# Vacuum lifter for insulated wall and roof panels

**Who and why**
- Cladding crews pick panels flat from a stack and set them on roofs or walls. Slings mark the faces, and clamps spoil the joints.
- We sell through dealers, who hire out, service and repair the lifter. They want stock spares and ordinary tools.
- 150 a year.

**Panels**
- Up to 320 kg and 150 mm thick, 0.5 to 1.2 m wide.
- Long panels sag, so grip them over at least 4 m of their length.
- Flat strips between ribs can be as narrow as 200 mm. Faces may have profiling up to 5 mm deep.

**Handling**
- Hangs from one crane hook.
- One person turns the panel through 90 degrees, between flat and upright. It must stay locked at both ends.
- Grip points adjust without tools.

**Safety**
- Holding force at least twice the load, flat and upright.
- A leak at any one pad or hose must not drop the panel.
- Loss of power must not release it, and must sound a warning.

**Size and mass**
- At most 200 kg complete.
- Breaks down for a van: whatever comes off is no longer than 1.5 m and no heavier than 20 kg.

**Power and surroundings**
- An 8-hour shift of up to 60 lifts without mains.
- Recharges overnight from 100 to 240 V.
- Battery housing aired to EN 62485-2.
- Works outdoors in rain.

**Cost**
- Dealer price about €12,000, so factory cost at most €4,500. Spend on tooling only where nothing else will do.

# The design

## What the load does

With the ledges and the jack the lifter may weigh up to 200 kg, so the hook carries up to 520 kg, or 5.1 kN. Six grip points carry 53 kg each.

Upright is the hard case. The panel hangs behind the tilt axis: 189 mm to the pad faces plus half of 150 mm makes 264 mm. 3.14 kN × 0.264 m = 830 N m, and it tries to swing the panel back to flat.

## Choices of layout

| Question | Taken | Rejected |
|---|---|---|
| Pads | six oblong, 165 × 648 mm | round pads of equal area inside the seal: 306 mm across there, too wide for a 200 mm strip |
| Beam | five tube sections of 762 mm | one beam of 3.8 m: won't break down to 1.5 m |
| Tilt | by hand, with latches and a damper | electric actuator: up to 8 kN over 178 mm; in 10 s that is up to 142 W, more than both pumps draw, and it adds cost |
| Vacuum reserve | the two sealed legs | separate tanks: two more vessels for volume that the legs already enclose |

## Holding on

Inside its seal a pad has 0.073 m². At the lifting vacuum of 54 kPa it pulls 4.0 kN, and six pull 24 kN: 7.6 times the load when flat. Upright, friction carries the panel. With an assumed coefficient of 0.5 the factor is 3.8.

Two circuits feed three pads each, with one at either end of the panel and one near the middle. If one circuit fails, the factors halve to 3.8 and 1.9. Flat, the two end pads then carry nearly half the panel each: 4.0 / 1.57 = 2.5. Upright, a wet face with friction under 0.5 / 1.9 = 0.26 would then let the panel slide off, so padded ledges must hang from the lower arms and catch its lower edge, which on a 1.2 m panel lies 600 - 450 = 150 mm below the arms' ends; their size, and how they clear the joint, are to be worked out. The model that follows has none of the changes I ask for here and below, and can't be released without the ledges and the screw jack. Each leg encloses about 75 × 45 × 814 mm, a reserve of 2.7 L. Check valves hold the vacuum, and latching control valves stay where they are without power.

A foam ring stands 10 mm beyond the pad's rubber rim, to close over profiling. Four springs let each pad float by 12 mm, so all six seat on an uneven panel.

## Reaching 4 m and still fitting a van

Spigots enter the next tube by 225 mm, and one 16 mm hitch pin locks each. With the pads at their outermost, two pads load a wing 1.78 m from the centre beam's mouth: 1,046 N × 1.78 m = 1.9 kN m, and the wing's own weight brings it to 2.25. The spigot's section modulus is 20.5 cm³, so it sees 110 MPa, a third of S355's yield.

The outer hinge cheeks close round the centre beam's mouths as collars. The extensions' mouths carry about half the moment and have none.

Arms at 45 degrees spread the pads both ways. Their holes are 57 mm apart and the mounts' are 38 mm apart, which gives 19 mm steps, with 38 mm for the last. Each pad also turns on its mount.

## Turning and locking

Two 20 mm pins run in sintered bronze bushes at the feet of the legs. The frame itself adds about 110 N m to the panel's 830. A hydraulic damper slows the swing: with a lever of 118 mm when upright it sees 940 / 0.118 = 8 kN, in tension. Its lug is therefore welded across the beam's top and down its back.

Two sprung latch pins stand 121 mm from the axis. Upright, each takes 940 / (2 × 0.121) = 3.9 kN. They bear on plates of 450 HB wear steel. One lever draws both by wire rope: 149 mm at the grip moves a pin 12 mm, and it is free after 9.

## Keeping the hook over the load

The centre of gravity moves when the panel turns. The hoist ring therefore sits on a tube that shifts by 160 mm over six settings, held by two M12 bolts. It moves only with the load off, so one setting must serve flat and upright. At the rearmost step the ring hangs 212 mm behind the crosshead's middle and twists it with 5.1 × 0.212 = 1.1 kN m. The saddle plates grip the crosshead front and back to take this.

## Making 150 a year

| Pieces | Material | Process | What it asks of the shape |
|---|---|---|---|
| Legs, beams, arms, crosshead | S355 tube | saw, drill, weld | stock sections, straight cuts |
| Spigots | S355 thick tube | saw, mill | four outside faces |
| Cheeks, saddle, lugs | S355 plate | laser, weld | flat outlines |
| Latch straps, back plate | S235 | laser; straps folded | open folds |
| Latch and hinge pins | 42CrMo4 | turn | steps about one axis |
| Latch plates | wear steel 450 HB | laser | flat |
| Lever, bracket | stainless 304 | laser, turn, weld | flat plates, tubes and round bars |
| Mount sleeves, swivel blocks | aluminium 6061-T6 | saw, drill, weld | stock sections |
| Float posts | C45 | turn | small, round |
| Enclosure, door | steel DC01 | laser, fold | 1.5 mm sheet |
| Control case and lid | PA12 | powder printing | no draft needed |
| Pad faces, foam rings | EPDM, foam | mould | draft, parting at the rim |
| Mount liners | PA6 | injection moulding | draft, slots that shut on the core |

Only the last two rows need moulds. Pads and liners come six and twelve to a lifter, and sealing lips and crush ribs can't be sawn or folded.

## Bought parts and power

The hoist ring is rated at 1,120 kg and the sling at 1 t. Damper, hitch pins, bushes, pumps, valves, gauges and couplings are catalogue parts, which suits dealers' spares.

Two 12 V pumps and the controls draw about 10 A. If each of 60 lifts takes two minutes of pumping, a shift uses 20 Ah of the battery's 35. At 7 A the charger needs at least 5 hours for a flat battery.

For airing, EN 62485-2 asks for about 2.4 cm² at inlet and outlet. Twelve 6 mm holes in the floor give 3.4, and a hooded 19 mm breather gives 2.8.

## Hoses and cables

Green and red 9.5 mm hoses mark the circuits. They cross the tilt hinge in loops and run along the beam's front. Quick couplings let the wings come off, and coiled hoses follow the sliding pads. Door wires, gauge hoses and charger cord loop at the door's hinge.

## Assembly and service

1. Weld the frames in jigs, ream the hinge and coat.
2. Fit bushes and latches, pin the frame to the lift bar, then add lever and damper.
3. Fill the enclosure: chassis first, battery and door last.
4. Bolt on the lift point; pin on extensions, forks and pads; couple the hoses.
5. Test the vacuum, then proof-load to 400 kg.

Filter bowls unscrew from below. Each rope is set at its eye bolt.

## Check against the brief

| Target | Verdict |
|---|---|
| 320 kg | to be tested; spigots at 110 MPa, fatigue at their welds and pin holes to be worked out |
| Grip over 4 m | met: 4.47 m on the narrowest panel, up to 4.98 m |
| 0.5 to 1.2 m wide | met: pads close to 442 mm overall |
| 200 mm strips | met: pad 165 mm wide |
| 5 mm profiling | to be tested |
| Twice the load | met flat, 7.6; upright to be tested, 3.8 if friction is 0.5 |
| Leak at one pad or hose | missed upright on a wet face until the ledges are added; otherwise to be tested, upright only 1.9 remains if friction is 0.5 |
| Loss of power | to be tested; valves latch, and a 9 V cell feeds the buzzer |
| One person turns it, locked at both ends | pins lock both ends, at 3.9 kN / 314 mm² = 12 MPa in shear, but the latch plates' screws are still to be calculated; turning missed for a heavy panel, wherever it is gripped |
| Adjusts without tools | met for the pads; the lift point needs spanners |
| One crane hook | met: 520 kg on one 1 t sling |
| 200 kg | to be weighed: the pieces come to an estimated 178 kg, which leaves 22 kg for the ledges and the jack |
| Sections 1.5 m, 20 kg | met: fork 1.3 m and about 13.5 kg without pads |
| Shift, recharge | to be tested; the charger takes 100 to 240 V, but its NEMA 1-15P plug must be changed for 230 V sockets |
| EN 62485-2 | met by area; distance missed: at the 8 mA/Ah behind that area it asks about 190 mm from the battery's vents to sparking parts, but the breaker stands some 22 mm from the battery, so such parts must be walled off |
| Rain | to be tested |
| €4,500 | not costed, which must be done before release, ledges and jack included; hand tilt, stock tube and few moulds serve it |
| Stock spares, ordinary tools | met for bought parts; pads, liners, latch pins and swaged ropes must be stocked by us; keys, spanners, screwdrivers, pliers and a bush press serve |

Three weak spots remain:
- One person can't turn a heavy panel upright. Even gripped about a third from its top, one 1.2 m wide has its centre 200 + 65 = 265 mm below the tilt axis when upright and 264 mm behind it, so its own weight swings it only to about arctan (265 / 264) = 45 degrees from flat. A self-locking screw jack for at least 8 kN, hand-cranked from the front of the back plate, must replace the damper and relieve the latch pins, at a price and a turning time still to be worked out. It also needs the panel gripped near its middle: a third from the top, with the jack's lever only 70 mm when flat, it would see 3.14 × 0.265 / 0.070 = 12 kN.
- At the last step of the lift point, a full panel still hangs 5 to 6 degrees out of plumb. Will that do for the buyer's walls? The answer isn't in yet. A ring set further back would tip the panel more when flat, where it already hangs 65 + 74 = 139 mm behind the panel's centre.
- Releasing the latches upright under full load takes an estimated 220 N at the grip, unless the load is first taken off the pins. The jack must do that.

design.py (build123d, millimetres) builds the pieces and their assembly, and ends with product, the parts list, where each made piece names the folder of its shop programs. Part 1 of 4:

FILE: design.py
"""Crane-hung vacuum lifter for wall and roof panels: 320 kg on six pads in two circuits, tilted by hand."""
import math

from build123d import *


# ---- Pad frame: x along the beam, z up, the pads face +y. Origin in the middle of the beam.
BEAM_Z = 450.3  # it hangs with the ends of the lower arms at z = 0
BEAM, BEAM_WALL, BEAM_R = 75, 4, 8  # square tube of beam, extensions and forks
SECTION = 762  # length of each of the five sections
SPIGOT_TUBE, SPIGOT_WALL, SPIGOT_R, SPIGOT_PLAY, SPIGOT_LEAD = 70, 6, 12, 0.5, 2  # a thick tube, milled to fit the next one
SPIGOT = BEAM - 2 * BEAM_WALL - SPIGOT_PLAY
SPIGOT_SKEW = 0.4  # its tip lies so much further from the pads than its root, which takes up the play under a flat panel
SPIGOT_OUT, SPIGOT_IN = 225, 120  # three tube widths in the socket
PLUG_WELD, PLUG_WELDS = 16, (20, 100)  # holes through which it is welded to both walls
BEAM_PIN, BEAM_PIN_X = 16, 45  # hitch pin, and its distance from the mouth
PIN_PLAY = 0.5  # of hitch pins and bolts in their holes, with room for the coat
GRIP_SPARE = 1  # a hitch pin grips so much more than its tube is wide
ARM, ARM_WALL, ARM_R = 50, 2.5, 6
ARM_REACH, ARM_ANGLE = 608, 45  # from the crotch
ARM_ROOT = BEAM / 2 / math.sin(math.radians(ARM_ANGLE))
ARM_HOLES = [215 + 57 * k for k in range(6)]  # in the last, both liners of a mount are still on the arm
CENTRE_CROTCH, FORK_CROTCH = 8, 627  # from the beam's middle; from the fork's shoulder
PLUG_HEAD, PLUG_DEEP = 5, 17
PORT, PORT_PITCH, PORT_DRILL, PORT_DEEP = 9.728, 0.907, 8.8, 10  # G1/8 and R1/8 pipe thread
BLOCK_L, BLOCK_W, BLOCK_T = 62, 40, 20  # coupler block on each extension
BLOCK_X, BLOCK_PORT, BLOCK_SCREW, BLOCK_SEAT, INLET_DEEP = 655, 11, 20, 8, 7.5
BLOCK_SINK = 3.2  # its screws end inside the tube's wall, clear of the fork's spigot
HUB_L, HUB_W, HUB_PORT, HUB_INLET, HUB_SCREW, HUB_SINK = 50, 60, 16, 12, 17, 4  # centre manifold
HUB_PLATE = (64, 215, 5)
CLIP_X, CLIP_H = 274, 16  # hose clip on each extension

# ---- Tilt hinge. Outlines are (y, z) about the tilt axis.
PIVOT_Y, PIVOT_Z, PIVOT_D = -65, 65, 20
TILT, LEAN = 90, 6  # the lift bar leans forward of the pads' plane
BEAM_FRONT, BEAM_TOP = -BEAM / 2 - PIVOT_Y, BEAM / 2 - PIVOT_Z
CHEEK_T, LATCH_PLATE_T = 8, 10
INNER_CHEEK_X, OUTER_CHEEK_X = 287, SECTION / 2 - CHEEK_T
LATCH_PLATE_X = OUTER_CHEEK_X - LATCH_PLATE_T
CHEEK_NOTCH = [(BEAM_FRONT, BEAM_TOP - 68), (BEAM_FRONT, BEAM_TOP, BEAM_R), (BEAM_FRONT + 68, BEAM_TOP)]
OUTER_CHEEK = [(-33, 30, 12), (-33, -95, 12), (-8, -115, 12), (115, -115, 12), (115, 0, 20), (58, 58, 20), (-10, 64, 14)]  # a collar round the beam's mouth
INNER_CHEEK = [(-28, 22, 16), (-28, -22, 20), *CHEEK_NOTCH, (BEAM_FRONT + 68, 0, 20), (24, 64, 14), (-10, 64, 14)]
LATCH_SCREWS, LATCH_WASHER = [(-12, -42), (-4, -88)], (20, 10.5, 2)  # the latch plate is set within their holes
STOP_D, STOP_Z = 16, 48  # the bar that meets the legs when the frame is upright
BUSH_OD, BUSH_L, BUSH_FLANGE, BUSH_T, BOSS_D = 24, 20, 30, 2, 35
BUSH_BORE = PIVOT_D + 0.06  # E7 as sold; pressed in, it closes to 20.02
PIVOT_L, PIVOT_HEAD, PIVOT_HEAD_T, PIVOT_PLAY, CLIP_WIRE = 107, 40, 6, 0.06, 4
PIVOT_KEY = 15  # a screw through the head makes the pin turn in its bushes
PIVOT_WASHER = (37, 21, 3)
PIVOT_CROSS = SECTION / 2 - INNER_CHEEK_X + PIVOT_WASHER[2] + CLIP_WIRE / 2 + 0.3
LUG_T, LUG_EYE, DAMPER_PIN = 10, (95, 90), 12  # damper lug
DAMPER_EYE = DAMPER_PIN + 0.2
LUG_BACK, LUG_HEEL = 114, BEAM_TOP - BEAM + BEAM_R  # it is welded to the manifold plate, across the beam's top and down its back
LUG = [(BEAM_FRONT, 0), (BEAM_FRONT, BEAM_TOP), (BEAM_FRONT + BEAM, BEAM_TOP, BEAM_R), (BEAM_FRONT + BEAM, LUG_HEEL), (LUG_BACK, LUG_HEEL, 6), (LUG_BACK, 109, 16), (76, 109, 16), (76, 70, 30)]

# ---- Lift bar: x across, y back, z up along the legs. Origin on the tilt axis.
LEG_W, LEG_D, LEG_WALL, LEG_R = 50, 80, 2.5, 6  # each sealed leg is the tank of one circuit
LEG_X, LEG_FOOT, LEG_TOP = 329, 40, 882
LEG_IN = LEG_X - LEG_W / 2
CAP_T, CAP_SINK, TANK_PORT_Z, TANK_PORT = 3, 22, 498, 8
TANK_BOSS_D, TANK_BOSS_L = 20, 10
CROSS_H, CROSS_D, CROSS_WALL, CROSS_Y, CROSS_Z = 100, 70, 3, -37, 820
CROSS_VENT, HANDLE_VENT, HANDLE_VENT_AT = 6, 3, 15  # let the air out while welding
CROSS_LOW, CROSS_TOP = CROSS_Z - CROSS_H / 2, CROSS_Z + CROSS_H / 2
BACK_T, BACK_Y, BACK_LOW = 3, -10, 186
BACK_FACE = BACK_Y - BACK_T
BACK_WINDOW, BACK_WINDOW_AT = (210, 240), (135, 588)  # behind the enclosure
HANDLE_D, HANDLE_WALL, HANDLE_R, HANDLE_Y, HANDLE_LOW, HANDLE_TOP = 25, 2, 90, -248, 165, 840
FOOT_T = 6
FOOT = [(-4, 38), (-4, 150, 4), (-64, 150, 6), (-136, 88, 8), (-136, 48, 8), (-74, -5, 10), (-25, -12, 10), (-8, -27, 16), (25, -22, 22), (25, 14, 18)]
FOOT_W = LEG_W + 2 * FOOT_T
STRAP_T, STRAP_R, STRAP_Y, STRAP_TOP, STRAP_LOW, STRAP_SLANT = 5, 6, -132, 86, 50, 50
STRAP_LEGS = (62, 78, 42)  # upper slant, lower slant, sole
BUMPER_D, BUMPER_H, BUMPER_AT = 30, 20, 22
RIB_EYE = (30, 430)  # the damper's upper pin
RIB = [(BACK_Y, 405), (48, 405, 18), (50, 450, 20), (50, CROSS_LOW, 30), (8, 862, 4), (-2, 862), (-2, CROSS_LOW), (BACK_Y, CROSS_LOW)]
DAMPER_D, DAMPER_BORE, DAMPER_ROD, DAMPER_BODY, DAMPER_STROKE, CLEVIS_W = 45, 36, 14, 290, 185, 30

# ---- Tilt latches and their lever
LATCH_AT, LATCH_D, LATCH_REACH, LATCH_TRAVEL, LATCH_PLAY = (-100, 68), 20, 12, 12.5, 0.07  # chromed, the pin is f7
BARREL_D, BARREL_FLANGE, BARREL_LIP, BARREL_TAIL, BARREL_BORE, BARREL_SCREW_L = 30, 35, 1.5, 5, 22.2, 30
CIRCLIP_T, CIRCLIP_GROOVE, CIRCLIP_SLOT = 1.5, 28.6, 1.6  # DIN 471, 30 x 1.5
CIRCLIP_PLAY = 1.2  # the groove clears the welded and coated foot at its widest
NOSE_BUSH_D, NOSE_BUSH_L, STEM_BUSH_D, STEM_BUSH_L, STEM_BUSH_FLANGE, STEM_BUSH_T = 23, 15, 16, 12, 22, 1  # dry bushes, ISO 3547
NOSE_L, NOSE_CONE, STEP_D, STEM_D, STEM_THREAD = 28, 4, 16, 14, 22
BARREL_FLOOR = STEM_BUSH_L - STEM_BUSH_T - BARREL_TAIL
SPRING_SEAT = BARREL_FLOOR + STEM_BUSH_T
LATCH_SPRING = dict(wire=1.5, outer=19.8, active_coils=7, free_length=65, fitted_length=FOOT_W + LATCH_REACH - NOSE_L - SPRING_SEAT)
LATCH_STOP, JAM_NUT, ROPE_TAKE_UP = (24, 8.4, 2), 4, 3  # each rope is set at its eye bolt
EYE, EYE_WIRE, EYE_RISE, TERMINAL_L, ANCHOR_EYE_L = 12, 6, 13, 25, 15
LEVER_AT, LEVER_SWING, LEVER_T, LEVER_GAP = (-95, 163), 55, 5, 22
LEVER = [(38, 27, 6), (6, 26, 10), (-34, 36, 12), (-64, 36, 14), (-122, -12, 16), (-132, -118, 14), (-101, -120, 14), (-94, -70, 6), (-64, -58, 6), (-22, -84, 9), (14, -66, 14), (-2, -36, 10), (4, -20, 8), (38, -19, 8)]
LEVER_GRIP, LEVER_TOE, LEVER_HANDLE, LEVER_SPACER = (-116, -103), (-6, -60), (-52, 18), (-88, -42)
LEVER_STOP_R, LEVER_STOP_AT, LEVER_STOP_D = 27, 37, 8
LEVER_INDEX, INDEX_D, INDEX_TRAVEL, INDEX_THREAD = (-26, 3), 6, 6, 7.5
LEVER_PIN, HUB_D, HUB_LENGTH, TOE_D, TOE_L, LEVER_SPACER_D, ROPE = 10, 20, 39, 16, 36, 10, 3
BAR_D, BAR_WALL, BAR_END = 22, 3, 296  # lower handle
GRIP_D, GRIP_L, GRIP_EDGE, GRIP_BORE, GRIP_POCKET, GRIP_SINK = 30, 37, 2, 8.2, 20, 10
BRACKET_W, BRACKET_D, BRACKET_WALL, BRACKET_R, BRACKET_LOW, BRACKET_TOP, BRACKET_BOLTS = 40, 30, 2, 4, 195, 315, (220, 295)
SPACER_D, SPACER_WALL = 14, 2.5  # sleeves that bear the bolts' squeeze across the tube
BRACKET = [(BACK_FACE - 5, 305, 3), (-50, 305, 6), (-50, 208, 14), (-72, 186, 14), (-134, 175, 12), (-134, 147, 12), (-40, 140, 20), (BACK_FACE - 5, 166, 14)]

# ---- Lift point
LIFT_Z, LIFT_BACK, LIFT_FRONT, LIFT_PITCH = 912, 72, -278, 32
LIFT_WALL, LIFT_R = 4, 8
LIFT_BOLT, LIFT_BOLTS, RING_Y = 12, (47, -81), 15
LIFT_HOLES = [LIFT_BOLTS[0] - LIFT_PITCH * k for k in range(10)]  # the second runs through the ring's boss
LIFT_BOLT_L, LIFT_SHANK, LIFT_WASHER, LIFT_PACKER = 100, 70, (24, 13, 2.5), (24, 13.5, 8)  # the plain shank bears in all four walls
SADDLE_T, SADDLE_GAP = 6, 51
SADDLE_PLAY, SADDLE_HEEL_W = 0.8, 14  # its slot takes the crosshead's tube at its widest
SADDLE_HEEL_Y, SADDLE_HEEL_Z = CROSS_Y + CROSS_D / 2 + SADDLE_PLAY, CROSS_LOW + LEG_R  # a heel is welded down the whole back wall of the crosshead
SADDLE = [(67, 936, 6), (-102, 936, 6), (-106, 822, 8), (CROSS_Y - CROSS_D / 2, 806), (CROSS_Y - CROSS_D / 2, CROSS_TOP, LEG_R), (SADDLE_HEEL_Y, CROSS_TOP, LEG_R),
          (SADDLE_HEEL_Y, SADDLE_HEEL_Z), (SADDLE_HEEL_Y + SADDLE_HEEL_W, SADDLE_HEEL_Z, 6), (67, 890, 6)]
RING_BOSS, RING_BOLT, RING_THREAD, WELD_PLAY = 30, 16, 22, 0.2
RING_SEAT, RING_SEAT_H, RING_BOSS_OUT = 50, 8, 4  # the boss's faced head bears the whole bush of the ring
RING_D, RING_H, RING_AXIS, BAIL_WIRE, BAIL_RISE, BAIL_HALF = 66, 22, 15, 13, 84, 40
SLING_W, SLING_T, SLING_L, SLEEVE_L = 36, 9, 470, 130

# ---- Pad mount and pad: z points from the pad to the arm, whose axis is x. Origin on that axis.
MOUNT_L, MOUNT_W, MOUNT_H, MOUNT_WALL, MOUNT_R, MOUNT_TOP = 150, 70, 100, 4, 5, 37.5
MOUNT_LOW = MOUNT_TOP - MOUNT_H
MOUNT_PIN, MOUNT_HOLES, KEY_HOLE = 12, (-57, -19, 19, 57), 19
SWIVEL_BLOCK = (144, 60, 25)
SWIVEL_D, SWIVEL_L, SWIVEL_TAIL, SWIVEL_PLAY, THRUST_D, THRUST_T = 12, 20, 16, 0.3, 66, 1.5
DETENT_R, DETENT_D, DETENT_L, DETENT_BALL, DETENT_SEAT, DETENT_OUT = 50, 10, 13, 8, 6.3, 3
LINER_FLANGE, LINER_DEEP, LINER_WALL, LINER_BORE, LINER_DRAFT, LINER_RIB, LINER_RIBS, LINER_GRIP, LINER_SLOT = 3, 40, 2.4, 50.6, 0.5, 1.9, 32, 10, 14
LINER_SCREW, LINER_BOSS, LINER_THREAD = MOUNT_LOW + MOUNT_WALL + SWIVEL_BLOCK[2] / 2, 9, 9  # into the end of the block
GRAB_PITCH, GRAB_H, GRAB_SEAT = 120, 38, 7  # carrying handle
SQUARE, SQUARE_T, FLOAT_PITCH, FLOAT_HOLE = 156, 6, 132, 13
SQUARE_Z = MOUNT_LOW - THRUST_T - SQUARE_T
FLOAT_L, BUFFER_D, BUFFER_T = 30, 19, 2  # height of the float posts
FLOAT_POST, FLOAT_BORE, FLOAT_FOOT, FLOAT_FOOT_T, FLOAT_WASHER = 12, 8.2, 22, 2.5, (18, 8.4, 2)  # each bolt clamps a steel post on a wide foot
FLOAT_GAP = FLOAT_L - SQUARE_T
PAD_L, PAD_W, PLATE_W, BACKPLATE_T, FACEPLATE_W, FACEPLATE_T = 648, 165, 156, 8, 152, 4
PAD_RUN = PAD_L - PAD_W
BACKPLATE_Z = SQUARE_Z - FLOAT_GAP - BACKPLATE_T
FACE_Z = BACKPLATE_Z - FACEPLATE_T
FLOAT_BOLTS = [(x * FLOAT_PITCH / 2, y * FLOAT_PITCH / 2) for x in (1, -1) for y in (1, -1)]
PAD_STUDS = [(244, 0), (-244, 0), *[(141 * x, 45 * y) for x in (1, -1) for y in (1, -1)]]
PAD_SCREWS = [(310, 0), (-310, 0), *[(115 * x, 68 * y) for x in (1, -1) for y in (1, -1)]]
PAD_KEYS = [(90 * k, 45 * y) for k in range(-3, 4) for y in (1, -1)] + [(x, 0) for x in (-135, -45, 45, 135)]
KEY_D, KEY_HEAD = 8, 12  # the rubber is vulcanised onto the face plate and through these countersunk holes
PAD_PORT, COLLAR_D, COLLAR_BEAD, PAD_BORE, SCREEN_D, SCREEN_SQUEEZE = 185, 20, 0.7, 12, 18, 0.6
FACE_T, RIM_H, GROOVE_IN, GROOVE_OUT, GROOVE_FLOOR, SEAL_OUT = 3, 18, 63, 75, 3, 10  # a flat panel squeezes the foam by 40%

# ---- Enclosure: x across, y up, z toward the operator. Origin at the foot of its back.
BOX_W, BOX_H, BOX_D, BOX_Z, SHEET, BEND_R, LIP = 510, 400, 194, 368, 1.5, 1.5, 15
BEND_OUT = BEND_R + SHEET
DOOR_GAP, DOOR_D, DOOR_SWING = 4, 17.5, 124
GASKET_T, GASKET_W, GASKET_INSET, DOOR_FRAME_W = 6, 7, 5, 15  # squeezed by a third between the lips and the door's frame
DOOR_FACE = BOX_D + DOOR_GAP + SHEET + DOOR_D
HINGE_L, HINGE_LEAF, HINGE_T, HINGE_KNUCKLE, HINGE_HOLE = 360, 16, 1, 4.5, 11
HINGE_Z, HINGE_SCREWS = BOX_D + DOOR_GAP / 2, (50, 150, 250, 350)
DOOR_BUTTONS, DOOR_BUTTON = [(-207 + 33 * k, 354) for k in range(3)], 16
WINDOW_AT, WINDOW = (-62, 279), 56
CHARGER_SCREWS = [(-103, 331), (-22, 331), (-103, 227), (-22, 227), (-114, 302), (-114, 234)]
CHARGER_AT, CHARGER, CHARGER_BOSS = (-66, 279), (116, 130, 44), 4
CELL_SCREWS = [(-207, 256), (-207, 192)]
LOOM_CLIPS = [(-175, 153), (93, 153)]
LOCK_AT, LOCK_D, LOCK_FLAT, CAM_L = (207, 205), 22, 20, 43
LAMP_AT, LAMP_D = (0, 92), 12
GAUGES, GAUGE_D = [(-32, 54), (32, 54)], 50
FILTERS, FILTER_HOLE, FILTER_SCREW = [(-100, 150), (100, 150)], 34, 25  # (x, z) in the floor
LINES, COUPLER_X, COUPLER_DROP = dict(near=(155, 150), far=(135, 176)), 218, 32  # (x, z) where the pad lines leave the floor
BUZZER_AT, BUZZER_D, LINK_GLAND = (-62, 100), 28, (45, 118)
GROMMET, GLAND = 16, 16
SIDE_GROMMETS = [(TANK_PORT_Z - BOX_Z, BACK_FACE + LEG_D / 2), (35, 42)]  # (y, z) in both sides: tank and centre lines
CORD_GLAND, BEACON_AT, BEACON_D, CORD_CLIP, WALL_CLIP = (340, 122), (376, 124), 12, (300, 135), (138, 70)
BREATHER_D, BREATHER_BORE = 25, 19  # with the floor's holes it airs the battery, 2.8 and 3.4 cm2 to EN 62485-2
VENTS, VENT_D = [(10 * k - 55, 180) for k in range(12)], 6  # (x, z) in the floor; they also drain it
EXHAUSTS = [(-190, 106), (-118, 106)]  # (x, z) where the pumps blow out through the floor
POSTS, POST_L = [(-222, 75), (222, 75), (-145, 362), (200, 362)], 25  # what follows stands inside
CHASSIS_W, CHASSIS_LOW, CHASSIS_TOP, CHASSIS_T = 470, 19, 381, 5
DECK = SHEET + POST_L + CHASSIS_T
PUMPS, PUMP_FEET, MOUNT_RUBBER = [(-190, 268), (-100, 268)], [(x, y) for x in (-24, 24) for y in (-38, 38)], 15
PUMP_HEAD, PUMP_HEAD_Y, PUMP_PORT = 70, 78, (10, -133, 88)
REVERSERS, CONTROL_VALVES = [(x, 88) for x, _ in PUMPS], [(-40, 108), (14, 108)]
VALVE, VALVE_SCREWS = (44, 60, 20), [(-17, 25), (17, -25)]
REVERSER_PORTS = dict(inlet=(-10, 10), outlet=(10, 10), vacuum=(-13, -14), blow=(13, -14), air=(0, -22))
CONTROL_PORTS = dict(pads=(10, -12), pump=(-10, 10), tank=(10, 10), blow=(-10, -12))
MANIFOLD_X, MANIFOLD_Y, MANIFOLD_L, MANIFOLD_W, MANIFOLD_AXIS = 111, SIDE_GROMMETS[1][0], 140, 30, SIDE_GROMMETS[1][1] - DECK
MANIFOLD_PORTS = dict(sensor=-44, gauge=-11, far=LINES["far"][0] - MANIFOLD_X, near=LINES["near"][0] - MANIFOLD_X)
MANIFOLD_SCREWS = [(-58, 10), (58, -10)]
BATTERY, BATTERY_TOP, BATTERY_POSTS = (197, 160, 132), 186, (75, 30)  # BCI size U1 at its largest, and its height over the terminals
BATTERY_X, TRAY_Y, TRAY_T = 132, 166, 2
TRAY_SCREWS = [(x, y) for x in (-70, 70) for y in (30, 130)]
CUSHION_L, CUSHION_T, CUSHION_GAP = 100, 6, 4  # foam under the battery's strap, squeezed by a third
BREAKER_AT, BREAKER_PITCH, PLUG_AT = (2, 352), 36, (-12, 245)
BOARD_AT, BOARD, BOARD_T, BOARD_LIFT = (125, 108), (160, 100), 1.6, 10
BOARD_HOLES = [(x * 75, y * 45) for x in (-1, 0, 1) for y in (-1, 1)]
SOCKETS = {"battery": (-56, 38), "charger": (-34, 38), "pump 1": (-51, 12), "pump 2": (-51, -10), "reverser 1": (-62, -42), "reverser 2": (-49, -42), "control 1": (-34, -42), "control 2": (-18, -42),
           "sensor 1": (16, -42), "sensor 2": (32, -42), "buzzer": (47, -42), "link": (66, -28), "buttons": (18, 41), "lamp": (35, 41), "strobe": (48, 41), "cell": (61, 41)}

# ---- Control unit: axes as for the enclosure, origin in the middle of its back
UNIT_AT, UNIT, UNIT_WALL, UNIT_R, LID_T = (205, 270), (165, 115, 71), 3, 6, 4
LID_GASKET_T, LID_GAP, LID_STOP, CORNER_BOSS = 3, 2, 6, 12  # the lid seats on four stops
LID_Z = UNIT[2] + LID_GAP
UNIT_CORNERS = [(77 * x, 52 * y) for x in (1, -1) for y in (1, -1)]
UNIT_SCREWS = [(-45, 0), (45, 0)]
UNIT_BUTTONS, UNIT_BUTTON = [(54, 24), (-9, -33), (23, -33), (54, -33)], 19
SCREEN_AT, SCREEN = (-26, 23), (52, 40)
UNIT_SOCKET, UNIT_SOCKET_D = (-30, 42), 16
PANEL_BOARD, PANEL_HOLES, PANEL_LIFT = (110, 80), [(50 * x, 35 * y) for x in (1, -1) for y in (1, -1)], 12
PANEL_SOCKETS = {"link": (-30, -18), "screen": (-22, 28), "power": (36, 24), "function": (-4, -32), "attach": (16, -32), "release": (34, -32)}

# ---- Hoses and standard parts
HOSE, SMALL_HOSE, COIL_R = 9.5, 6.4, 25
BARB_L, BARB_HEX, SOCKET_L, NIPPLE_L, ELBOW_AXIS, ELBOW_REACH = 20, 5, 38, 8, 8.6, 22.5
PITCH = {3: 0.5, 4: 0.7, 5: 0.8, 6: 1, 8: 1.25, 10: 1.5, 12: 1.75, 16: 2}
CLEAR = {3: 3.4, 4: 4.5, 5: 5.5, 6: 6.6, 8: 9, 10: 11}
KEY = {3: 2.5, 4: 3, 5: 4, 6: 5, 8: 6, 10: 8}
CAP_HEAD = {3: 5.5, 4: 7, 5: 8.5, 6: 10, 8: 13}
DOME_HEAD = {3: (5.7, 1.65), 4: (7.6, 2.2), 5: (9.5, 2.75), 6: (10.5, 3.3), 8: (14, 4.4), 10: (17.5, 5.5)}
NUT = {6: (10, 5.2), 8: (13, 6.8), 10: (16, 8.4)}
LOCK_NUT = {4: (7, 3.2, 5), 5: (8, 4.7, 6.2), 6: (10, 5.2, 7), 8: (13, 6.8, 9.2), 10: (16, 8.4, 11.4), 12: (18, 10.8, 14.4)}
BREAK = 0.5  # chamfer on turned ends
SINK_D, CLINCH_HOLE, TAPPER, PILOT = 9, 5.4, 3.5, 2.8  # countersink and clinch nut's hole for M4; tapping screw and its pilot hole
FLOAT = FLOAT_L - SWIVEL_TAIL - BUFFER_T  # the pad stops on the tip of the swivel bolt
UP, DOWN = (Align.CENTER, Align.CENTER, Align.MIN), (Align.CENTER, Align.CENTER, Align.MAX)


def turned(point, degrees):
    """A point of a plane, turned about the origin."""
    c, s = math.cos(math.radians(degrees)), math.sin(math.radians(degrees))
    return (point[0] * c - point[1] * s, point[0] * s + point[1] * c)


def step(point, length, degrees):
    """The point that lies a length away in a direction."""
    return (point[0] + length * math.cos(math.radians(degrees)), point[1] + length * math.sin(math.radians(degrees)))


STOP_AT = turned((STOP_D / 2 + 0.1, STOP_Z), LEAN)
LATCH_UPRIGHT, LATCH_FLAT = turned(LATCH_AT, LEAN), turned(LATCH_AT, LEAN + TILT)  # where the pin meets the latch plate
NOTCH = LATCH_D / 2 + 0.4
LATCH_PLATE = [(-122, LATCH_UPRIGHT[1] - NOTCH, 4), (-135, 30, 10), (-135, -75, 20), (-84, -128, 10), (LATCH_FLAT[0] - NOTCH, -128, 2), (LATCH_FLAT[0] - NOTCH, LATCH_FLAT[1] + 14, 6),
               (LATCH_FLAT[0] + NOTCH, LATCH_FLAT[1] + 14, 6), (LATCH_FLAT[0] + NOTCH, -126, 2), (20, -122, 10), (20, 14, 10), (-20, LATCH_UPRIGHT[1] - NOTCH, 10)]
STRAP_KNEE = step((STRAP_Y, STRAP_LOW), STRAP_LEGS[1], STRAP_SLANT - 90)
STRAP = [step((STRAP_Y, STRAP_TOP), STRAP_LEGS[0], 90 - STRAP_SLANT), (STRAP_Y, STRAP_TOP), (STRAP_Y, STRAP_LOW), STRAP_KNEE, step(STRAP_KNEE, STRAP_LEGS[2], -LEAN)]  # its outer face
STRAP_STAND = (LATCH_AT[0] - STRAP_Y) * math.cos(math.radians(STRAP_SLANT)) + (STRAP_TOP - LATCH_AT[1]) * math.sin(math.radians(STRAP_SLANT))
STRAP_HOLES = [(step(LATCH_AT, STRAP_STAND, way), way) for way in (180 - STRAP_SLANT, 180 + STRAP_SLANT)] + [(step(STRAP_KNEE, BUMPER_AT, -LEAN), 270 - LEAN)]  # place, outward direction
DAMPER_TOP = turned(RIB_EYE, LEAN)
DAMPER_L = math.dist(LUG_EYE, DAMPER_TOP)
LEVER_STOP = turned((LEVER_STOP_R, 0), LEVER_STOP_AT - LEVER_SWING)
on_bar = lambda at: (LEVER_AT[0] + at[0], LEVER_AT[1] + at[1])
TERMINAL_OUT = BARREL_TAIL + LATCH_STOP[2] + JAM_NUT + ROPE_TAKE_UP
ROPE_SPAN = LEG_X - FOOT_W / 2 - TERMINAL_OUT - TOE_L / 2 - 2 * (EYE_RISE + EYE / 2)  # along the pin, from eye to eye
ROPE_ASIDE = [math.dist(on_bar(turned(LEVER_TOE, -swing)), LATCH_AT) for swing in (0, LEVER_SWING)]
LATCH_DRAW = ROPE_SPAN - math.sqrt(ROPE_SPAN ** 2 + ROPE_ASIDE[0] ** 2 - ROPE_ASIDE[1] ** 2)  # 12 mm; a pin is free after 9


# ---------------------------------------------------------------- shared features
def outline(corners):
    """A sketch through corners (x, y) or (x, y, radius)."""
    with BuildSketch() as sketch:
        with BuildLine():
            Polyline(*[c[:2] for c in corners], close=True)
        make_face()
        for x, y, radius in (c for c in corners if len(c) == 3):
            fillet(sketch.vertices().sort_by_distance((x, y, 0))[0], radius)
    return sketch.sketch


def plate(corners, thickness, holes=()):
    """A flat piece on z = 0, with holes (x, y, diameter)."""
    with BuildPart() as part:
        with BuildSketch():
            add(outline(corners))
            for x, y, d in holes:
                with Locations((x, y)):
                    Circle(d / 2, mode=Mode.SUBTRACT)
        extrude(amount=thickness)
    return part.part


def corners(width, height, radius=0, at=(0, 0)):
    """The corners of a rectangle."""
    return [(at[0] + x * width / 2, at[1] + y * height / 2, *([radius] if radius else [])) for x, y in ((-1, -1), (1, -1), (1, 1), (-1, 1))]


def box_tube(width, height, wall, radius, start, end, centre=0):
    """A rectangular tube along x."""
    with BuildPart() as tube:
        with BuildSketch(Plane.YZ.offset(start)):
            with Locations((0, centre)):
                RectangleRounded(width, height, radius)
                RectangleRounded(width - 2 * wall, height - 2 * wall, radius - wall, mode=Mode.SUBTRACT)
        extrude(amount=end - start)
    return tube.part


def round_part(profile):
    """A profile of (radius, z) turned about z."""
    with BuildPart() as part:
        with BuildSketch(Plane.XZ):
            add(outline(profile))
        revolve(axis=Axis.Z)
    return part.part


def ring(outer, inner, length):
    with BuildPart() as part:
        with BuildSketch():
            Circle(outer / 2)
            Circle(inner / 2, mode=Mode.SUBTRACT)
        extrude(amount=length)
    return part.part


def rod(d, start, end):
    """A cylinder from one point to another."""
    way = Vector(end) - Vector(start)
    return Solid.make_cylinder(d / 2, way.length, Plane(start, z_dir=way))


def hexagon(flats, low, high):
    with BuildPart() as part:
        with BuildSketch(Plane.XY.offset(low)):
            RegularPolygon(flats / 2, 6, major_radius=False)
        extrude(amount=high - low)
    return part.part


def folded(face_line, thickness, radius):
    """The section of a strip that is folded to the left along its outer face."""
    points = [Vector(*p) for p in face_line]
    lefts = [Vector(a.Y - b.Y, b.X - a.X).normalized() for a, b in zip(points, points[1:])]
    shifts = [lefts[0], *((a + b) / (1 + a.dot(b)) for a, b in zip(lefts, lefts[1:])), lefts[-1]]
    inner = [p + shift * thickness for p, shift in zip(points, shifts)]
    side = lambda line, r: [(p.X, p.Y, r) if 0 < k < len(line) - 1 else (p.X, p.Y) for k, p in enumerate(line)]
    return outline(side(points, radius + thickness) + side(inner, radius)[::-1])


def oblong(profile):
    """A half section (distance from the middle line, z) carried round a pad's outline."""
    with BuildPart() as part:
        for place in (Plane.YZ.offset(PAD_RUN / 2), Plane((-PAD_RUN / 2, 0, 0), (0, -1, 0), (-1, 0, 0))):
            section = place * outline(profile)
            extrude(section, amount=PAD_RUN, dir=-place.z_dir)
            revolve(section, axis=Axis(place.origin, (0, 0, -1)), revolution_arc=180)
    return part.part


# ---------------------------------------------------------------- pad frame, extensions and forks
def beam_tube(start, end, pins=(), welds=()):
    with BuildPart() as tube:
        add(box_tube(BEAM, BEAM, BEAM_WALL, BEAM_R, start, end))
        for x in pins:
            with Locations((x, 0, 0)):
                Hole((BEAM_PIN + PIN_PLAY) / 2)
        for x in welds:
            with Locations((x, 0, 0)):
                Hole(PLUG_WELD / 2)
    return tube.part


def make_centre_beam():
    return beam_tube(-SECTION / 2, SECTION / 2, pins=[side * (SECTION / 2 - BEAM_PIN_X) for side in (1, -1)])


def make_extension_tube():
    with BuildPart() as tube:
        add(beam_tube(0, SECTION, pins=[SECTION - BEAM_PIN_X], welds=PLUG_WELDS))
        for x in (CLIP_X, BLOCK_X - BLOCK_SCREW, BLOCK_X + BLOCK_SCREW):
            add(rod(4, (x, -BEAM / 2, 0), (x, 0, 0)), mode=Mode.SUBTRACT)
    return tube.part


def make_fork_stem():
    return beam_tube(0, SECTION, welds=PLUG_WELDS)


def spigot_side(side, skew):
    """One milled face, from the lead-in at the tip to the welded end."""
    face = side * SPIGOT / 2
    return [(-SPIGOT_OUT, face - side * SPIGOT_LEAD - skew / 2), (SPIGOT_LEAD - SPIGOT_OUT, face - skew / 2), (0, face + skew / 2), (SPIGOT_IN, face + skew / 2)]


def make_spigot():
    with BuildPart() as spigot:
        add(box_tube(SPIGOT_TUBE, SPIGOT_TUBE, SPIGOT_WALL, SPIGOT_R, -SPIGOT_OUT, SPIGOT_IN))
        for plane, skew in ((Plane.XY, SPIGOT_SKEW), (Plane.XZ, 0)):
            extrude(plane * outline(spigot_side(-1, skew) + spigot_side(1, skew)[::-1]), amount=SPIGOT_TUBE, both=True, mode=Mode.INTERSECT)
        with Locations((-BEAM_PIN_X, 0, 0)):
            Hole((BEAM_PIN + PIN_PLAY) / 2)
    return spigot.part


def make_arm():
    with BuildPart() as arm:
        add(box_tube(ARM, ARM, ARM_WALL, ARM_R, 0, ARM_REACH))
        split(bisect_by=Plane((ARM_ROOT, 0, 0), z_dir=(1, 0, 1)))  # mitred to lie on the beam
        with Locations(*[(x, 0, 0) for x in ARM_HOLES]):
            Hole((MOUNT_PIN + PIN_PLAY) / 2)
    return arm.part


CHEEK_HOLES = [(0, 0, PIVOT_D), (*STOP_AT, STOP_D + 0.3)]


def make_outer_cheek():
    with BuildPart() as cheek:
        add(plate(OUTER_CHEEK, CHEEK_T, CHEEK_HOLES + [(*at, CLEAR[10]) for at in LATCH_SCREWS]))
        with BuildSketch():
            with Locations((-PIVOT_Y, -PIVOT_Z)):
                RectangleRounded(BEAM + WELD_PLAY, BEAM + WELD_PLAY, BEAM_R)
        extrude(amount=CHEEK_T, mode=Mode.SUBTRACT)
    return cheek.part


def make_inner_cheek():
    return plate(INNER_CHEEK, CHEEK_T, CHEEK_HOLES + [(PIVOT_KEY, 0, 5)])


def make_stop_bar():
    with BuildPart() as bar:
        Cylinder(STOP_D / 2, SECTION / 2 - INNER_CHEEK_X, align=UP)
    return bar.part


def make_latch_plate():
    return plate(LATCH_PLATE, LATCH_PLATE_T, [(0, 0, PIVOT_D + PIN_PLAY), *[(*at, 10) for at in LATCH_SCREWS]])


def make_damper_lug():
    return plate(LUG, LUG_T, [(*LUG_EYE, DAMPER_EYE)])


def make_manifold_plate():
    return plate(corners(*HUB_PLATE[:2], 10), HUB_PLATE[2], [(0, y, 4) for y in (HUB_SCREW, -HUB_SCREW)])


def ported_block(length, width, port, screws, sink):
    """Two passages along x, tapped G1/8 at both ends, and two counterbored screws."""
    with BuildPart() as block:
        Box(length, width, BLOCK_T, align=UP)
        for y in (port, -port):
            add(rod(PORT_DRILL, (-length / 2, y, BLOCK_T / 2), (length / 2, y, BLOCK_T / 2)), mode=Mode.SUBTRACT)
            for end in (1, -1):
                add(rod(PORT, (end * length / 2, y, BLOCK_T / 2), (end * (length / 2 - PORT_DEEP), y, BLOCK_T / 2)), mode=Mode.SUBTRACT)
        with Locations((screws, 0, BLOCK_T), (-screws, 0, BLOCK_T)):
            CounterBoreHole(CLEAR[4] / 2, BLOCK_SEAT / 2, sink)
    return block.part


def make_coupler_block():
    return ported_block(BLOCK_L, BLOCK_W, BLOCK_PORT, BLOCK_SCREW, BLOCK_SINK)


HUB_INLETS = [(HUB_INLET / 2, -HUB_PORT), (-HUB_INLET / 2, HUB_PORT)]


def make_centre_manifold():
    with BuildPart() as block:
        add(ported_block(HUB_L, HUB_W, HUB_PORT, HUB_SCREW, HUB_SINK))
        with Locations(*[(*at, BLOCK_T) for at in HUB_INLETS]):
            Hole(PORT / 2, INLET_DEEP)
            Hole(PORT_DRILL / 2, BLOCK_T / 2)
    return block.part


PIVOT_PROFILE = [(0, -PIVOT_HEAD_T), (PIVOT_HEAD / 2 - 1, -PIVOT_HEAD_T), (PIVOT_HEAD / 2, 1 - PIVOT_HEAD_T), (PIVOT_HEAD / 2, 0), ((PIVOT_D - PIVOT_PLAY) / 2, 0),
                 ((PIVOT_D - PIVOT_PLAY) / 2, PIVOT_L - 2), (PIVOT_D / 2 - 1, PIVOT_L), (0, PIVOT_L)]


def make_hinge_pin():
    with BuildPart() as pin:
        add(round_part(PIVOT_PROFILE))
        add(rod(CLIP_WIRE + 0.5, (-PIVOT_D, 0, PIVOT_CROSS), (PIVOT_D, 0, PIVOT_CROSS)), mode=Mode.SUBTRACT)
        with Locations((PIVOT_KEY, 0, 0)):
            Hole(CLEAR[5] / 2, PIVOT_HEAD_T)
    return pin.part


# ---------------------------------------------------------------- lift bar
def make_leg():
    with BuildPart() as leg:
        add(box_tube(LEG_D, LEG_W, LEG_WALL, LEG_R, LEG_FOOT, LEG_TOP))
        add(rod(TANK_PORT, (TANK_PORT_Z, 0, 0), (TANK_PORT_Z, 0, LEG_W)), mode=Mode.SUBTRACT)
    return leg.part


def make_tank_cap():
    return plate(corners(LEG_D - 2 * LEG_WALL - 0.2, LEG_W - 2 * LEG_WALL - 0.2, LEG_R - LEG_WALL), CAP_T)


def make_tank_boss():
    return ring(TANK_BOSS_D, PORT, TANK_BOSS_L)


def make_crosshead():
    with BuildPart() as tube:
        add(box_tube(CROSS_D, CROSS_H, CROSS_WALL, LEG_R, -LEG_IN, LEG_IN))
        add(rod(CROSS_VENT, (0, CROSS_Y / 2, 0), (0, CROSS_Y / 2, -CROSS_H)), mode=Mode.SUBTRACT)
    return tube.part


BACK_HOLES = [*[(x, BOX_Z + y, CLEAR[8]) for x, y in POSTS], *[(0, z, CLEAR[8]) for z in BRACKET_BOLTS], *[(UNIT_AT[0] + x, UNIT_AT[1] + y, CLEAR[5]) for x, y in UNIT_SCREWS]]


def make_back_plate():
    with BuildPart() as back:
        add(plate(corners(2 * LEG_IN, CROSS_LOW - BACK_LOW, at=(0, (CROSS_LOW + BACK_LOW) / 2)), BACK_T, BACK_HOLES))
        with BuildSketch():
            with Locations(*[(side * BACK_WINDOW_AT[0], BACK_WINDOW_AT[1]) for side in (1, -1)]):
                RectangleRounded(*BACK_WINDOW, 25)
        extrude(amount=BACK_T, mode=Mode.SUBTRACT)
    return back.part


def make_damper_rib():
    return plate(RIB, LUG_T, [(*RIB_EYE, DAMPER_EYE)])


def make_loop_handle():
    with BuildPart() as handle:
        with BuildLine() as path:
            FilletPolyline((-LEG_D, HANDLE_LOW), (HANDLE_Y, HANDLE_LOW), (HANDLE_Y, HANDLE_TOP), (-LEG_D, HANDLE_TOP), radius=HANDLE_R)
        with BuildSketch(Plane((-LEG_D, HANDLE_LOW, 0), z_dir=(-1, 0, 0))):
            Circle(HANDLE_D / 2)
            Circle(HANDLE_D / 2 - HANDLE_WALL, mode=Mode.SUBTRACT)
        sweep(path=path.line)
        add(rod(HANDLE_VENT, (-LEG_D - HANDLE_VENT_AT, HANDLE_LOW, 0), (-LEG_D - HANDLE_VENT_AT, HANDLE_LOW - HANDLE_D, 0)), mode=Mode.SUBTRACT)
    return handle.part


def make_foot_cheek():
    return plate(FOOT, FOOT_T, [(0, 0, BOSS_D + 0.3), (*LATCH_AT, BARREL_D + 0.3)])


def make_latch_strap():
    with BuildPart() as strap:
        extrude(folded(STRAP, STRAP_T, STRAP_R), amount=LEG_W, dir=(0, 0, 1))
        for at, way in STRAP_HOLES:
            add(rod(8, (*step(at, 1, way), LEG_W / 2), (*step(at, -STRAP_T - 1, way), LEG_W / 2)), mode=Mode.SUBTRACT)
    return strap.part


def make_hinge_boss():
    with BuildPart() as boss:
        add(ring(BOSS_D, BUSH_OD, FOOT_W))
        chamfer(boss.edges().filter_by(GeomType.CIRCLE), BREAK)
    return boss.part


def make_saddle_plate():
    return plate(SADDLE, SADDLE_T, [(y, LIFT_Z, LIFT_BOLT + PIN_PLAY) for y in LIFT_BOLTS])


def make_lift_tube():
    with BuildPart() as tube:
        add(box_tube(ARM, ARM, LIFT_WALL, LIFT_R, LIFT_FRONT, LIFT_BACK))
        for x in LIFT_HOLES:
            add(rod(LIFT_BOLT + PIN_PLAY, (x, -ARM, 0), (x, ARM, 0)), mode=Mode.SUBTRACT)
        with Locations((RING_Y, 0, 0)):
            Hole(RING_BOSS / 2)
    return tube.part


RING_CORE, RING_TAP = RING_BOLT - PITCH[RING_BOLT], RING_THREAD + 3
RING_TOP, RING_FOOT = ARM / 2 + RING_SEAT_H, -ARM / 2 - RING_BOSS_OUT


def make_lift_boss():
    body = (RING_BOSS - WELD_PLAY) / 2
    with BuildPart() as boss:
        add(round_part([(0, RING_FOOT), (body - BREAK, RING_FOOT), (body, RING_FOOT + BREAK), (body, ARM / 2), (RING_SEAT / 2, ARM / 2), (RING_SEAT / 2, RING_TOP - BREAK), (RING_SEAT / 2 - BREAK, RING_TOP), (0, RING_TOP)]))
        with Locations((0, 0, RING_TOP)):
            CounterBoreHole(RING_CORE / 2, RING_BOLT / 2, RING_TAP)
        add(rod(LIFT_BOLT + PIN_PLAY, (0, -ARM, 0), (0, ARM, 0)), mode=Mode.SUBTRACT)
    return boss.part


# ---------------------------------------------------------------- latches and lever
BARREL_END = FOOT_W + BARREL_LIP


def make_latch_barrel():
    """Its flange lies on the outer foot cheek, and its circlip behind the inner one."""
    with BuildPart() as barrel:
        add(round_part([(0, -BARREL_TAIL), (BARREL_D / 2 - BREAK, -BARREL_TAIL), (BARREL_D / 2, BREAK - BARREL_TAIL), (BARREL_D / 2, FOOT_W), (BARREL_FLANGE / 2, FOOT_W), (BARREL_FLANGE / 2, BARREL_END), (0, BARREL_END)]))
        with Locations((0, 0, BARREL_END)):
            CounterBoreHole(STEM_BUSH_D / 2, BARREL_BORE / 2, BARREL_END - BARREL_FLOOR)
            Hole(NOSE_BUSH_D / 2, NOSE_BUSH_L)
        chamfer(barrel.faces().sort_by(Axis.Z)[-1].inner_wires()[0].edges(), BREAK)
        chamfer(barrel.faces().filter_by(Plane.XY).sort_by(Axis.Z)[1].inner_wires()[0].edges(), STEM_BUSH_T)
        with Locations((0, 0, -CIRCLIP_PLAY - CIRCLIP_SLOT)):
            add(ring(BARREL_D + 1, CIRCLIP_GROOVE, CIRCLIP_SLOT), mode=Mode.SUBTRACT)
    return barrel.part


NOSE_R, STEM_R = (LATCH_D - LATCH_PLAY) / 2, (STEM_D - LATCH_PLAY) / 2
STEP_END, STEM_END = FOOT_W + LATCH_REACH - SPRING_SEAT - LATCH_TRAVEL, FOOT_W + LATCH_REACH + BARREL_TAIL
LATCH_PROFILE = [(0, 0), (NOSE_R - 1, 0), (NOSE_R, NOSE_CONE), (NOSE_R, NOSE_L), (STEP_D / 2, NOSE_L), (STEP_D / 2, STEP_END), (STEM_R, STEP_END), (STEM_R, STEM_END - BREAK), (STEM_R - BREAK, STEM_END), (0, STEM_END)]


def make_latch_pin():
    with BuildPart() as pin:
        add(round_part(LATCH_PROFILE))
        with Locations((0, 0, STEM_END)):
            CounterBoreHole((8 - PITCH[8]) / 2, 4, STEM_THREAD, STEM_THREAD + 3)
    return pin.part


def make_latch_spring():
    return ring(LATCH_SPRING["outer"], LATCH_SPRING["outer"] - 2 * LATCH_SPRING["wire"], LATCH_SPRING["fitted_length"])


def make_bracket_tube():
    with BuildPart() as tube:
        add(box_tube(BRACKET_W, BRACKET_D, BRACKET_WALL, BRACKET_R, BRACKET_LOW, BRACKET_TOP))
        with Locations(*[(z, 0, 0) for z in BRACKET_BOLTS]):
            Hole(SPACER_D / 2)
    return tube.part


def make_bracket_sleeve():
    return ring(SPACER_D, SPACER_D - 2 * SPACER_WALL, BRACKET_D)


BRACKET_HOLES = [(*LEVER_AT, LEVER_PIN), (*on_bar(LEVER_STOP), LEVER_STOP_D - 0.02), (*on_bar(LEVER_INDEX), 12)]


def make_bracket_plate():
    return plate(BRACKET, LEVER_T, BRACKET_HOLES)


def make_lever_plate():
    holes = [(0, 0, HUB_D + 0.2), (*LEVER_GRIP, CLEAR[8]), (*LEVER_TOE, TOE_D + 0.2), (*LEVER_SPACER, LEVER_SPACER_D + 0.2), (*LEVER_HANDLE, BAR_D + 0.2), (*turned(LEVER_INDEX, LEVER_SWING), CLEAR[INDEX_D])]
    with BuildPart() as lever:
        add(plate(LEVER, LEVER_T, holes))
        with BuildSketch():  # the slot's ends meet the stop pin
            SlotArc(CenterArc((0, 0), LEVER_STOP_R, LEVER_STOP_AT - LEVER_SWING, LEVER_SWING, mode=Mode.PRIVATE), LEVER_STOP_D + 0.3)
        extrude(amount=LEVER_T, mode=Mode.SUBTRACT)
    return lever.part


def make_lever_hub():
    with BuildPart() as hub:
        add(ring(HUB_D, LEVER_PIN, HUB_LENGTH))
        chamfer(hub.edges().filter_by(GeomType.CIRCLE), BREAK)
    return hub.part


def make_rope_anchor():
    """Each end takes the eye bolt of one rope."""
    with BuildPart() as anchor:
        add(ring(TOE_D, 8, TOE_L))
        chamfer(anchor.edges().filter_by(GeomType.CIRCLE).group_by(SortBy.RADIUS)[-1], BREAK)
    return anchor.part


def make_lever_spacer():
    with BuildPart() as spacer:
        Cylinder(LEVER_SPACER_D / 2, TOE_L, align=UP)
    return spacer.part


BAR_L = BAR_END + LEVER_GAP / 2 + LEVER_T


def make_lower_handle():
    return ring(BAR_D, BAR_D - 2 * BAR_WALL, BAR_L)


def make_lever_grip():
    with BuildPart() as grip:
        Cylinder(GRIP_D / 2, GRIP_L, align=UP)
        chamfer(grip.edges().filter_by(GeomType.CIRCLE).sort_by(Axis.Z)[-1], GRIP_EDGE)
        with Locations((0, 0, GRIP_L)):
            CounterBoreHole(GRIP_BORE / 2, GRIP_POCKET / 2, GRIP_SINK)
    return grip.part


def make_grip_spacer():
    return ring(GRIP_D, GRIP_BORE, LEVER_GAP)


# ---------------------------------------------------------------- pad mounts and pads
def make_mount_sleeve(handle=False):
    with BuildPart() as sleeve:
        add(box_tube(MOUNT_W, MOUNT_H, MOUNT_WALL, MOUNT_R, -MOUNT_L / 2, MOUNT_L / 2, MOUNT_TOP - MOUNT_H / 2))
        for x in MOUNT_HOLES:
            add(rod(MOUNT_PIN + PIN_PLAY, (x, -MOUNT_W, 0), (x, MOUNT_W, 0)), mode=Mode.SUBTRACT)
        add(rod(KEY_HOLE, (0, 0, 0), (0, 0, MOUNT_TOP)), mode=Mode.SUBTRACT)  # the swivel bolt goes in here
        for x, d in ((0, SWIVEL_D), (DETENT_R, DETENT_D)):
            add(rod(d, (x, 0, 0), (x, 0, MOUNT_LOW)), mode=Mode.SUBTRACT)
        for x in (GRAB_PITCH / 2, -GRAB_PITCH / 2) if handle else ():
            add(rod(CLEAR[6], (x, 0, 0), (x, 0, MOUNT_TOP)), mode=Mode.SUBTRACT)
    return sleeve.part


def make_handle_sleeve():
    return make_mount_sleeve(handle=True)


SWIVEL_SEAT = SWIVEL_L - THRUST_T - MOUNT_WALL - SWIVEL_PLAY  # height in the block of the face under the bolt's head

def make_swivel_block():
    with BuildPart() as block:
        Box(*SWIVEL_BLOCK, align=UP)
        with Locations((0, 0, SWIVEL_BLOCK[2])):
            CounterBoreHole(SWIVEL_D / 2, KEY_HOLE / 2, SWIVEL_BLOCK[2] - SWIVEL_SEAT)
        with Locations((DETENT_R, 0, 0)):
            Hole(DETENT_D / 2)
        with Locations(*[Plane((end * SWIVEL_BLOCK[0] / 2, 0, SWIVEL_BLOCK[2] / 2), z_dir=(end, 0, 0)) for end in (1, -1)]):
            Cylinder(2, LINER_THREAD, align=DOWN, mode=Mode.SUBTRACT)
            Cylinder((4 - PITCH[4]) / 2, LINER_THREAD + 2, align=DOWN, mode=Mode.SUBTRACT)
    return block.part


LINER_ROOM = (MOUNT_W - 2 * MOUNT_WALL, MOUNT_H - 2 * MOUNT_WALL - SWIVEL_BLOCK[2])
LINER_MOUTH = LINER_BORE + 2 * (LINER_FLANGE + LINER_DEEP) * math.tan(math.radians(LINER_DRAFT))


def make_liner():
    """Moulded glide: a flanged sleeve whose eight ribs crush in the mount, slotted for the hitch pin, with a tab for the screw that keeps it there."""
    wide, high, tab = LINER_ROOM[0] / 2 + 2, LINER_ROOM[1] / 2 + 2, LINER_BOSS / 2 + 2
    half = [(wide, high, 4), (wide, -high, 4), (tab, -high, 3), (tab, LINER_SCREW - tab, 5)]
    with BuildPart() as liner:
        extrude(outline(half + [(-x, y, r) for x, y, r in half[::-1]]), amount=LINER_FLANGE, dir=(0, 0, -1), taper=1)
        with Locations((0, LINER_SCREW, 0)):
            Cone(LINER_BOSS / 2, LINER_BOSS / 2 - 0.1, (MOUNT_L - SWIVEL_BLOCK[0]) / 2, align=UP)
            Hole(CLEAR[4] / 2)
        with BuildSketch():
            RectangleRounded(LINER_MOUTH + 2 * LINER_WALL, LINER_MOUTH + 2 * LINER_WALL, 5 + LINER_WALL)
        extrude(amount=LINER_DEEP, taper=LINER_DRAFT)
        fillet(liner.faces().filter_by(Plane.XY).sort_by(Axis.Z)[1].inner_wires()[0].edges(), 0.8)
        for plane, across, room in zip((Plane.YZ, Plane.XZ), (Plane.XZ, Plane.YZ), LINER_ROOM):  # drafted flanks, and a crest that is straight where it grips
            crest, length = room / 2 + 0.03, LINER_DEEP - 1
            side = [(crest, 0), (crest, LINER_GRIP), (crest - (length - LINER_GRIP) * math.tan(math.radians(LINER_DRAFT)), length)]
            with BuildPart():
                with BuildSketch(plane):
                    with GridLocations(LINER_RIBS, 0, 2, 1):
                        Trapezoid(LINER_RIB, length, 90 - LINER_DRAFT, align=(Align.CENTER, Align.MIN))
                extrude(amount=crest + 1, both=True)
                extrude(across * outline(side + [(-x, z) for x, z in side[::-1]]), amount=LINER_RIBS, both=True, mode=Mode.INTERSECT)
        with BuildSketch(Plane.XY.offset(-LINER_FLANGE)):
            RectangleRounded(LINER_MOUTH, LINER_MOUTH, 5)
        extrude(amount=LINER_FLANGE + LINER_DEEP, taper=LINER_DRAFT, mode=Mode.SUBTRACT)
        floor = MOUNT_L / 2 - MOUNT_HOLES[-1] - LINER_SLOT / 2
        slot = [(LINER_SLOT / 2, floor, 5), (LINER_SLOT / 2 + 1, LINER_DEEP)]
        extrude(Plane.YZ * outline(slot + [(-y, *rest) for y, *rest in slot[::-1]]), amount=MOUNT_W / 2, both=True, mode=Mode.SUBTRACT)
    return liner.part


def make_thrust_washer():
    return ring(THRUST_D, SWIVEL_D + 0.3, THRUST_T)


DETENTS = [turned((DETENT_R, 0), ARM_ANGLE + 90 * k) for k in range(4)]


def make_swivel_plate():
    return plate(corners(SQUARE, SQUARE, 8), SQUARE_T, [(0, 0, 10), *[(*at, FLOAT_HOLE) for at in FLOAT_BOLTS], *[(*at, DETENT_SEAT) for at in DETENTS]])


FLOAT_PROFILE = [(FLOAT_BORE / 2, 0), (FLOAT_FOOT / 2, 0), (FLOAT_FOOT / 2, FLOAT_FOOT_T), (FLOAT_POST / 2, FLOAT_FOOT_T, 0.4), (FLOAT_POST / 2, FLOAT_L - 0.2), (FLOAT_POST / 2 - 0.2, FLOAT_L), (FLOAT_BORE / 2, FLOAT_L)]


def make_float_post():
    return round_part(FLOAT_PROFILE)


def pad_plate(width, thickness, holes):
    with BuildPart() as part:
        with BuildSketch():
            SlotCenterToCenter(PAD_RUN, width)
            for places, d in holes:
                with Locations(*places):
                    Circle(d / 2, mode=Mode.SUBTRACT)
        extrude(amount=thickness)
    return part.part


def make_backplate():
    with BuildPart() as part:
        add(pad_plate(PLATE_W, BACKPLATE_T, [(FLOAT_BOLTS, 8), (PAD_STUDS, CLEAR[6]), ([(PAD_PORT, 0)], PORT)]))
        with Locations(*[(*at, BACKPLATE_T) for at in PAD_SCREWS]):
            CounterSinkHole(CLEAR[4] / 2, SINK_D / 2, counter_sink_angle=90)
    return part.part


def make_face_plate():
    with BuildPart() as part:
        add(pad_plate(FACEPLATE_W, FACEPLATE_T, [(FLOAT_BOLTS, CLEAR[8]), (PAD_STUDS, 6), (PAD_SCREWS, 4), ([(PAD_PORT, 0)], COLLAR_D)]))
        with Locations(*[(*at, FACEPLATE_T) for at in PAD_KEYS]):
            CounterSinkHole(KEY_D / 2, KEY_HEAD / 2, counter_sink_angle=90)
    return part.part


GROOVE_DRAFT, RIM_WIDEST = 0.25, -5
FACE_PROFILE = [(0, 0), (FACEPLATE_W / 2, 0), (FACEPLATE_W / 2, FACEPLATE_T), (PLATE_W / 2, FACEPLATE_T), (PAD_W / 2, RIM_WIDEST), (PAD_W / 2 - 1, -RIM_H), (GROOVE_OUT, -RIM_H), (GROOVE_OUT - GROOVE_DRAFT, -GROOVE_FLOOR, 1),
                (GROOVE_IN + GROOVE_DRAFT, -GROOVE_FLOOR, 1), (GROOVE_IN, -RIM_H), (GROOVE_IN - 4, -RIM_H), (GROOVE_IN - 6, -FACE_T, 1), (0, -FACE_T)]


def make_pad_face():
    """Its solid rim wraps the face plate's edge."""
    with BuildPart() as face:
        add(oblong(FACE_PROFILE))
        with BuildSketch(Plane.XY.offset(-FACE_T)):  # ribs on which the panel bears, with ways for the air between them
            with GridLocations(130, 56, 4, 2):
                SlotOverall(110, 7)
        extrude(amount=FACE_T - RIM_H, taper=5)
        with Locations(*PAD_KEYS):
            add(round_part([(0, 0), (KEY_D / 2, 0), (KEY_D / 2, FACEPLATE_T - (KEY_HEAD - KEY_D) / 2), (KEY_HEAD / 2, FACEPLATE_T), (0, FACEPLATE_T)]))
        with Locations((PAD_PORT, 0, 0)):  # a collar fills the face plate's hole, and its bead seals the port on the backplate
            Cylinder(COLLAR_D / 2, FACEPLATE_T, align=UP)
            with Locations((0, 0, FACEPLATE_T)):
                Cone(COLLAR_D / 2 - 1, COLLAR_D / 2 - 1.5, COLLAR_BEAD, align=UP)
            Hole(PAD_BORE / 2)
        with Locations((PAD_PORT, 0, -FACE_T)):  # seat of the filter screen
            Cylinder((SCREEN_D - SCREEN_SQUEEZE) / 2, 1.5, align=UP, mode=Mode.SUBTRACT)
    return face.part


def make_pad_seal():
    tip, grip = -RIM_H - SEAL_OUT, 0.8
    return oblong([(GROOVE_IN + GROOVE_DRAFT - grip, -GROOVE_FLOOR), (GROOVE_OUT - GROOVE_DRAFT + grip, -GROOVE_FLOOR), (GROOVE_OUT + grip, -RIM_H),
                   (GROOVE_OUT - 0.5, tip, 3), (GROOVE_IN + 0.5, tip, 3), (GROOVE_IN - grip, -RIM_H)])


# ---------------------------------------------------------------- enclosure
HALF = BOX_W / 2
SHELL_LINE = [(LIP - HALF, BOX_D), (-HALF, BOX_D), (-HALF, 0), (HALF, 0), (HALF, BOX_D), (HALF - LIP, BOX_D)]
SIDE_HOLES = {side: [*[(*at, GROMMET) for at in SIDE_GROMMETS], (*BEACON_AT, d + 0.2)] for side, d in ((1, BREATHER_D), (-1, BEACON_D))}
SIDE_HOLES[-1] += [(*CORD_GLAND, GLAND + 0.2), (*CORD_CLIP, CLEAR[5]), (*WALL_CLIP, CLEAR[5]), *[(y, HINGE_Z - HINGE_HOLE, PILOT) for y in HINGE_SCREWS]]


def make_enclosure_shell():
    """Back, sides and the sides' lips, folded from one blank."""
    with BuildPart() as shell:
        extrude(Plane.XZ * folded(SHELL_LINE, SHEET, BEND_R), amount=BOX_H, dir=(0, 1, 0))
        with Locations(*POSTS):
            Hole(CLEAR[8] / 2, 2 * SHEET)
        for side, holes in SIDE_HOLES.items():
            for y, z, d in holes:
                add(rod(d, (side * HALF, y, z), (side * (HALF - SHEET), y, z)), mode=Mode.SUBTRACT)
    return shell.part


END_W, END_LIP = BOX_W - 2 * SHEET, BOX_W - 2 * LIP - 1
FILTER_SCREWS = [(x, z + way * FILTER_SCREW) for x, z in FILTERS for way in (1, -1)]
FLOOR_GROMMETS = [(side * x, z) for side in (1, -1) for x, z in LINES.values()]
FLOOR_HOLES = [(-x, z, d) for places, d in ((FILTERS, FILTER_HOLE), (FILTER_SCREWS, CLEAR[4]), (FLOOR_GROMMETS, GROMMET), ([BUZZER_AT], BUZZER_D + 0.3), ([LINK_GLAND], GLAND + 0.2),
                                                (VENTS, VENT_D), (EXHAUSTS, 10)) for x, z in places]
END_FLAT = [(-END_W / 2, SHEET, BEND_R), (END_W / 2, SHEET, BEND_R), (END_W / 2, BOX_D - BEND_OUT), (-END_W / 2, BOX_D - BEND_OUT)]


def enclosure_end(holes):
    """Lies in x and depth, with its lip turned toward the inside (+z)."""
    with BuildPart() as end:
        add(plate(END_FLAT, SHEET, holes))
        extrude(Plane.YZ * folded([(BOX_D - 2 * BEND_OUT, 0), (BOX_D, 0), (BOX_D, LIP)], SHEET, BEND_R), amount=END_LIP / 2, both=True)
    return end.part


def make_enclosure_floor():
    return enclosure_end(FLOOR_HOLES)


def make_enclosure_roof():
    return enclosure_end([])


HANGER_W, HANGER_FOOT, HANGER_DROP, HANGER_T = 52, 22, COUPLER_DROP + 14, 2
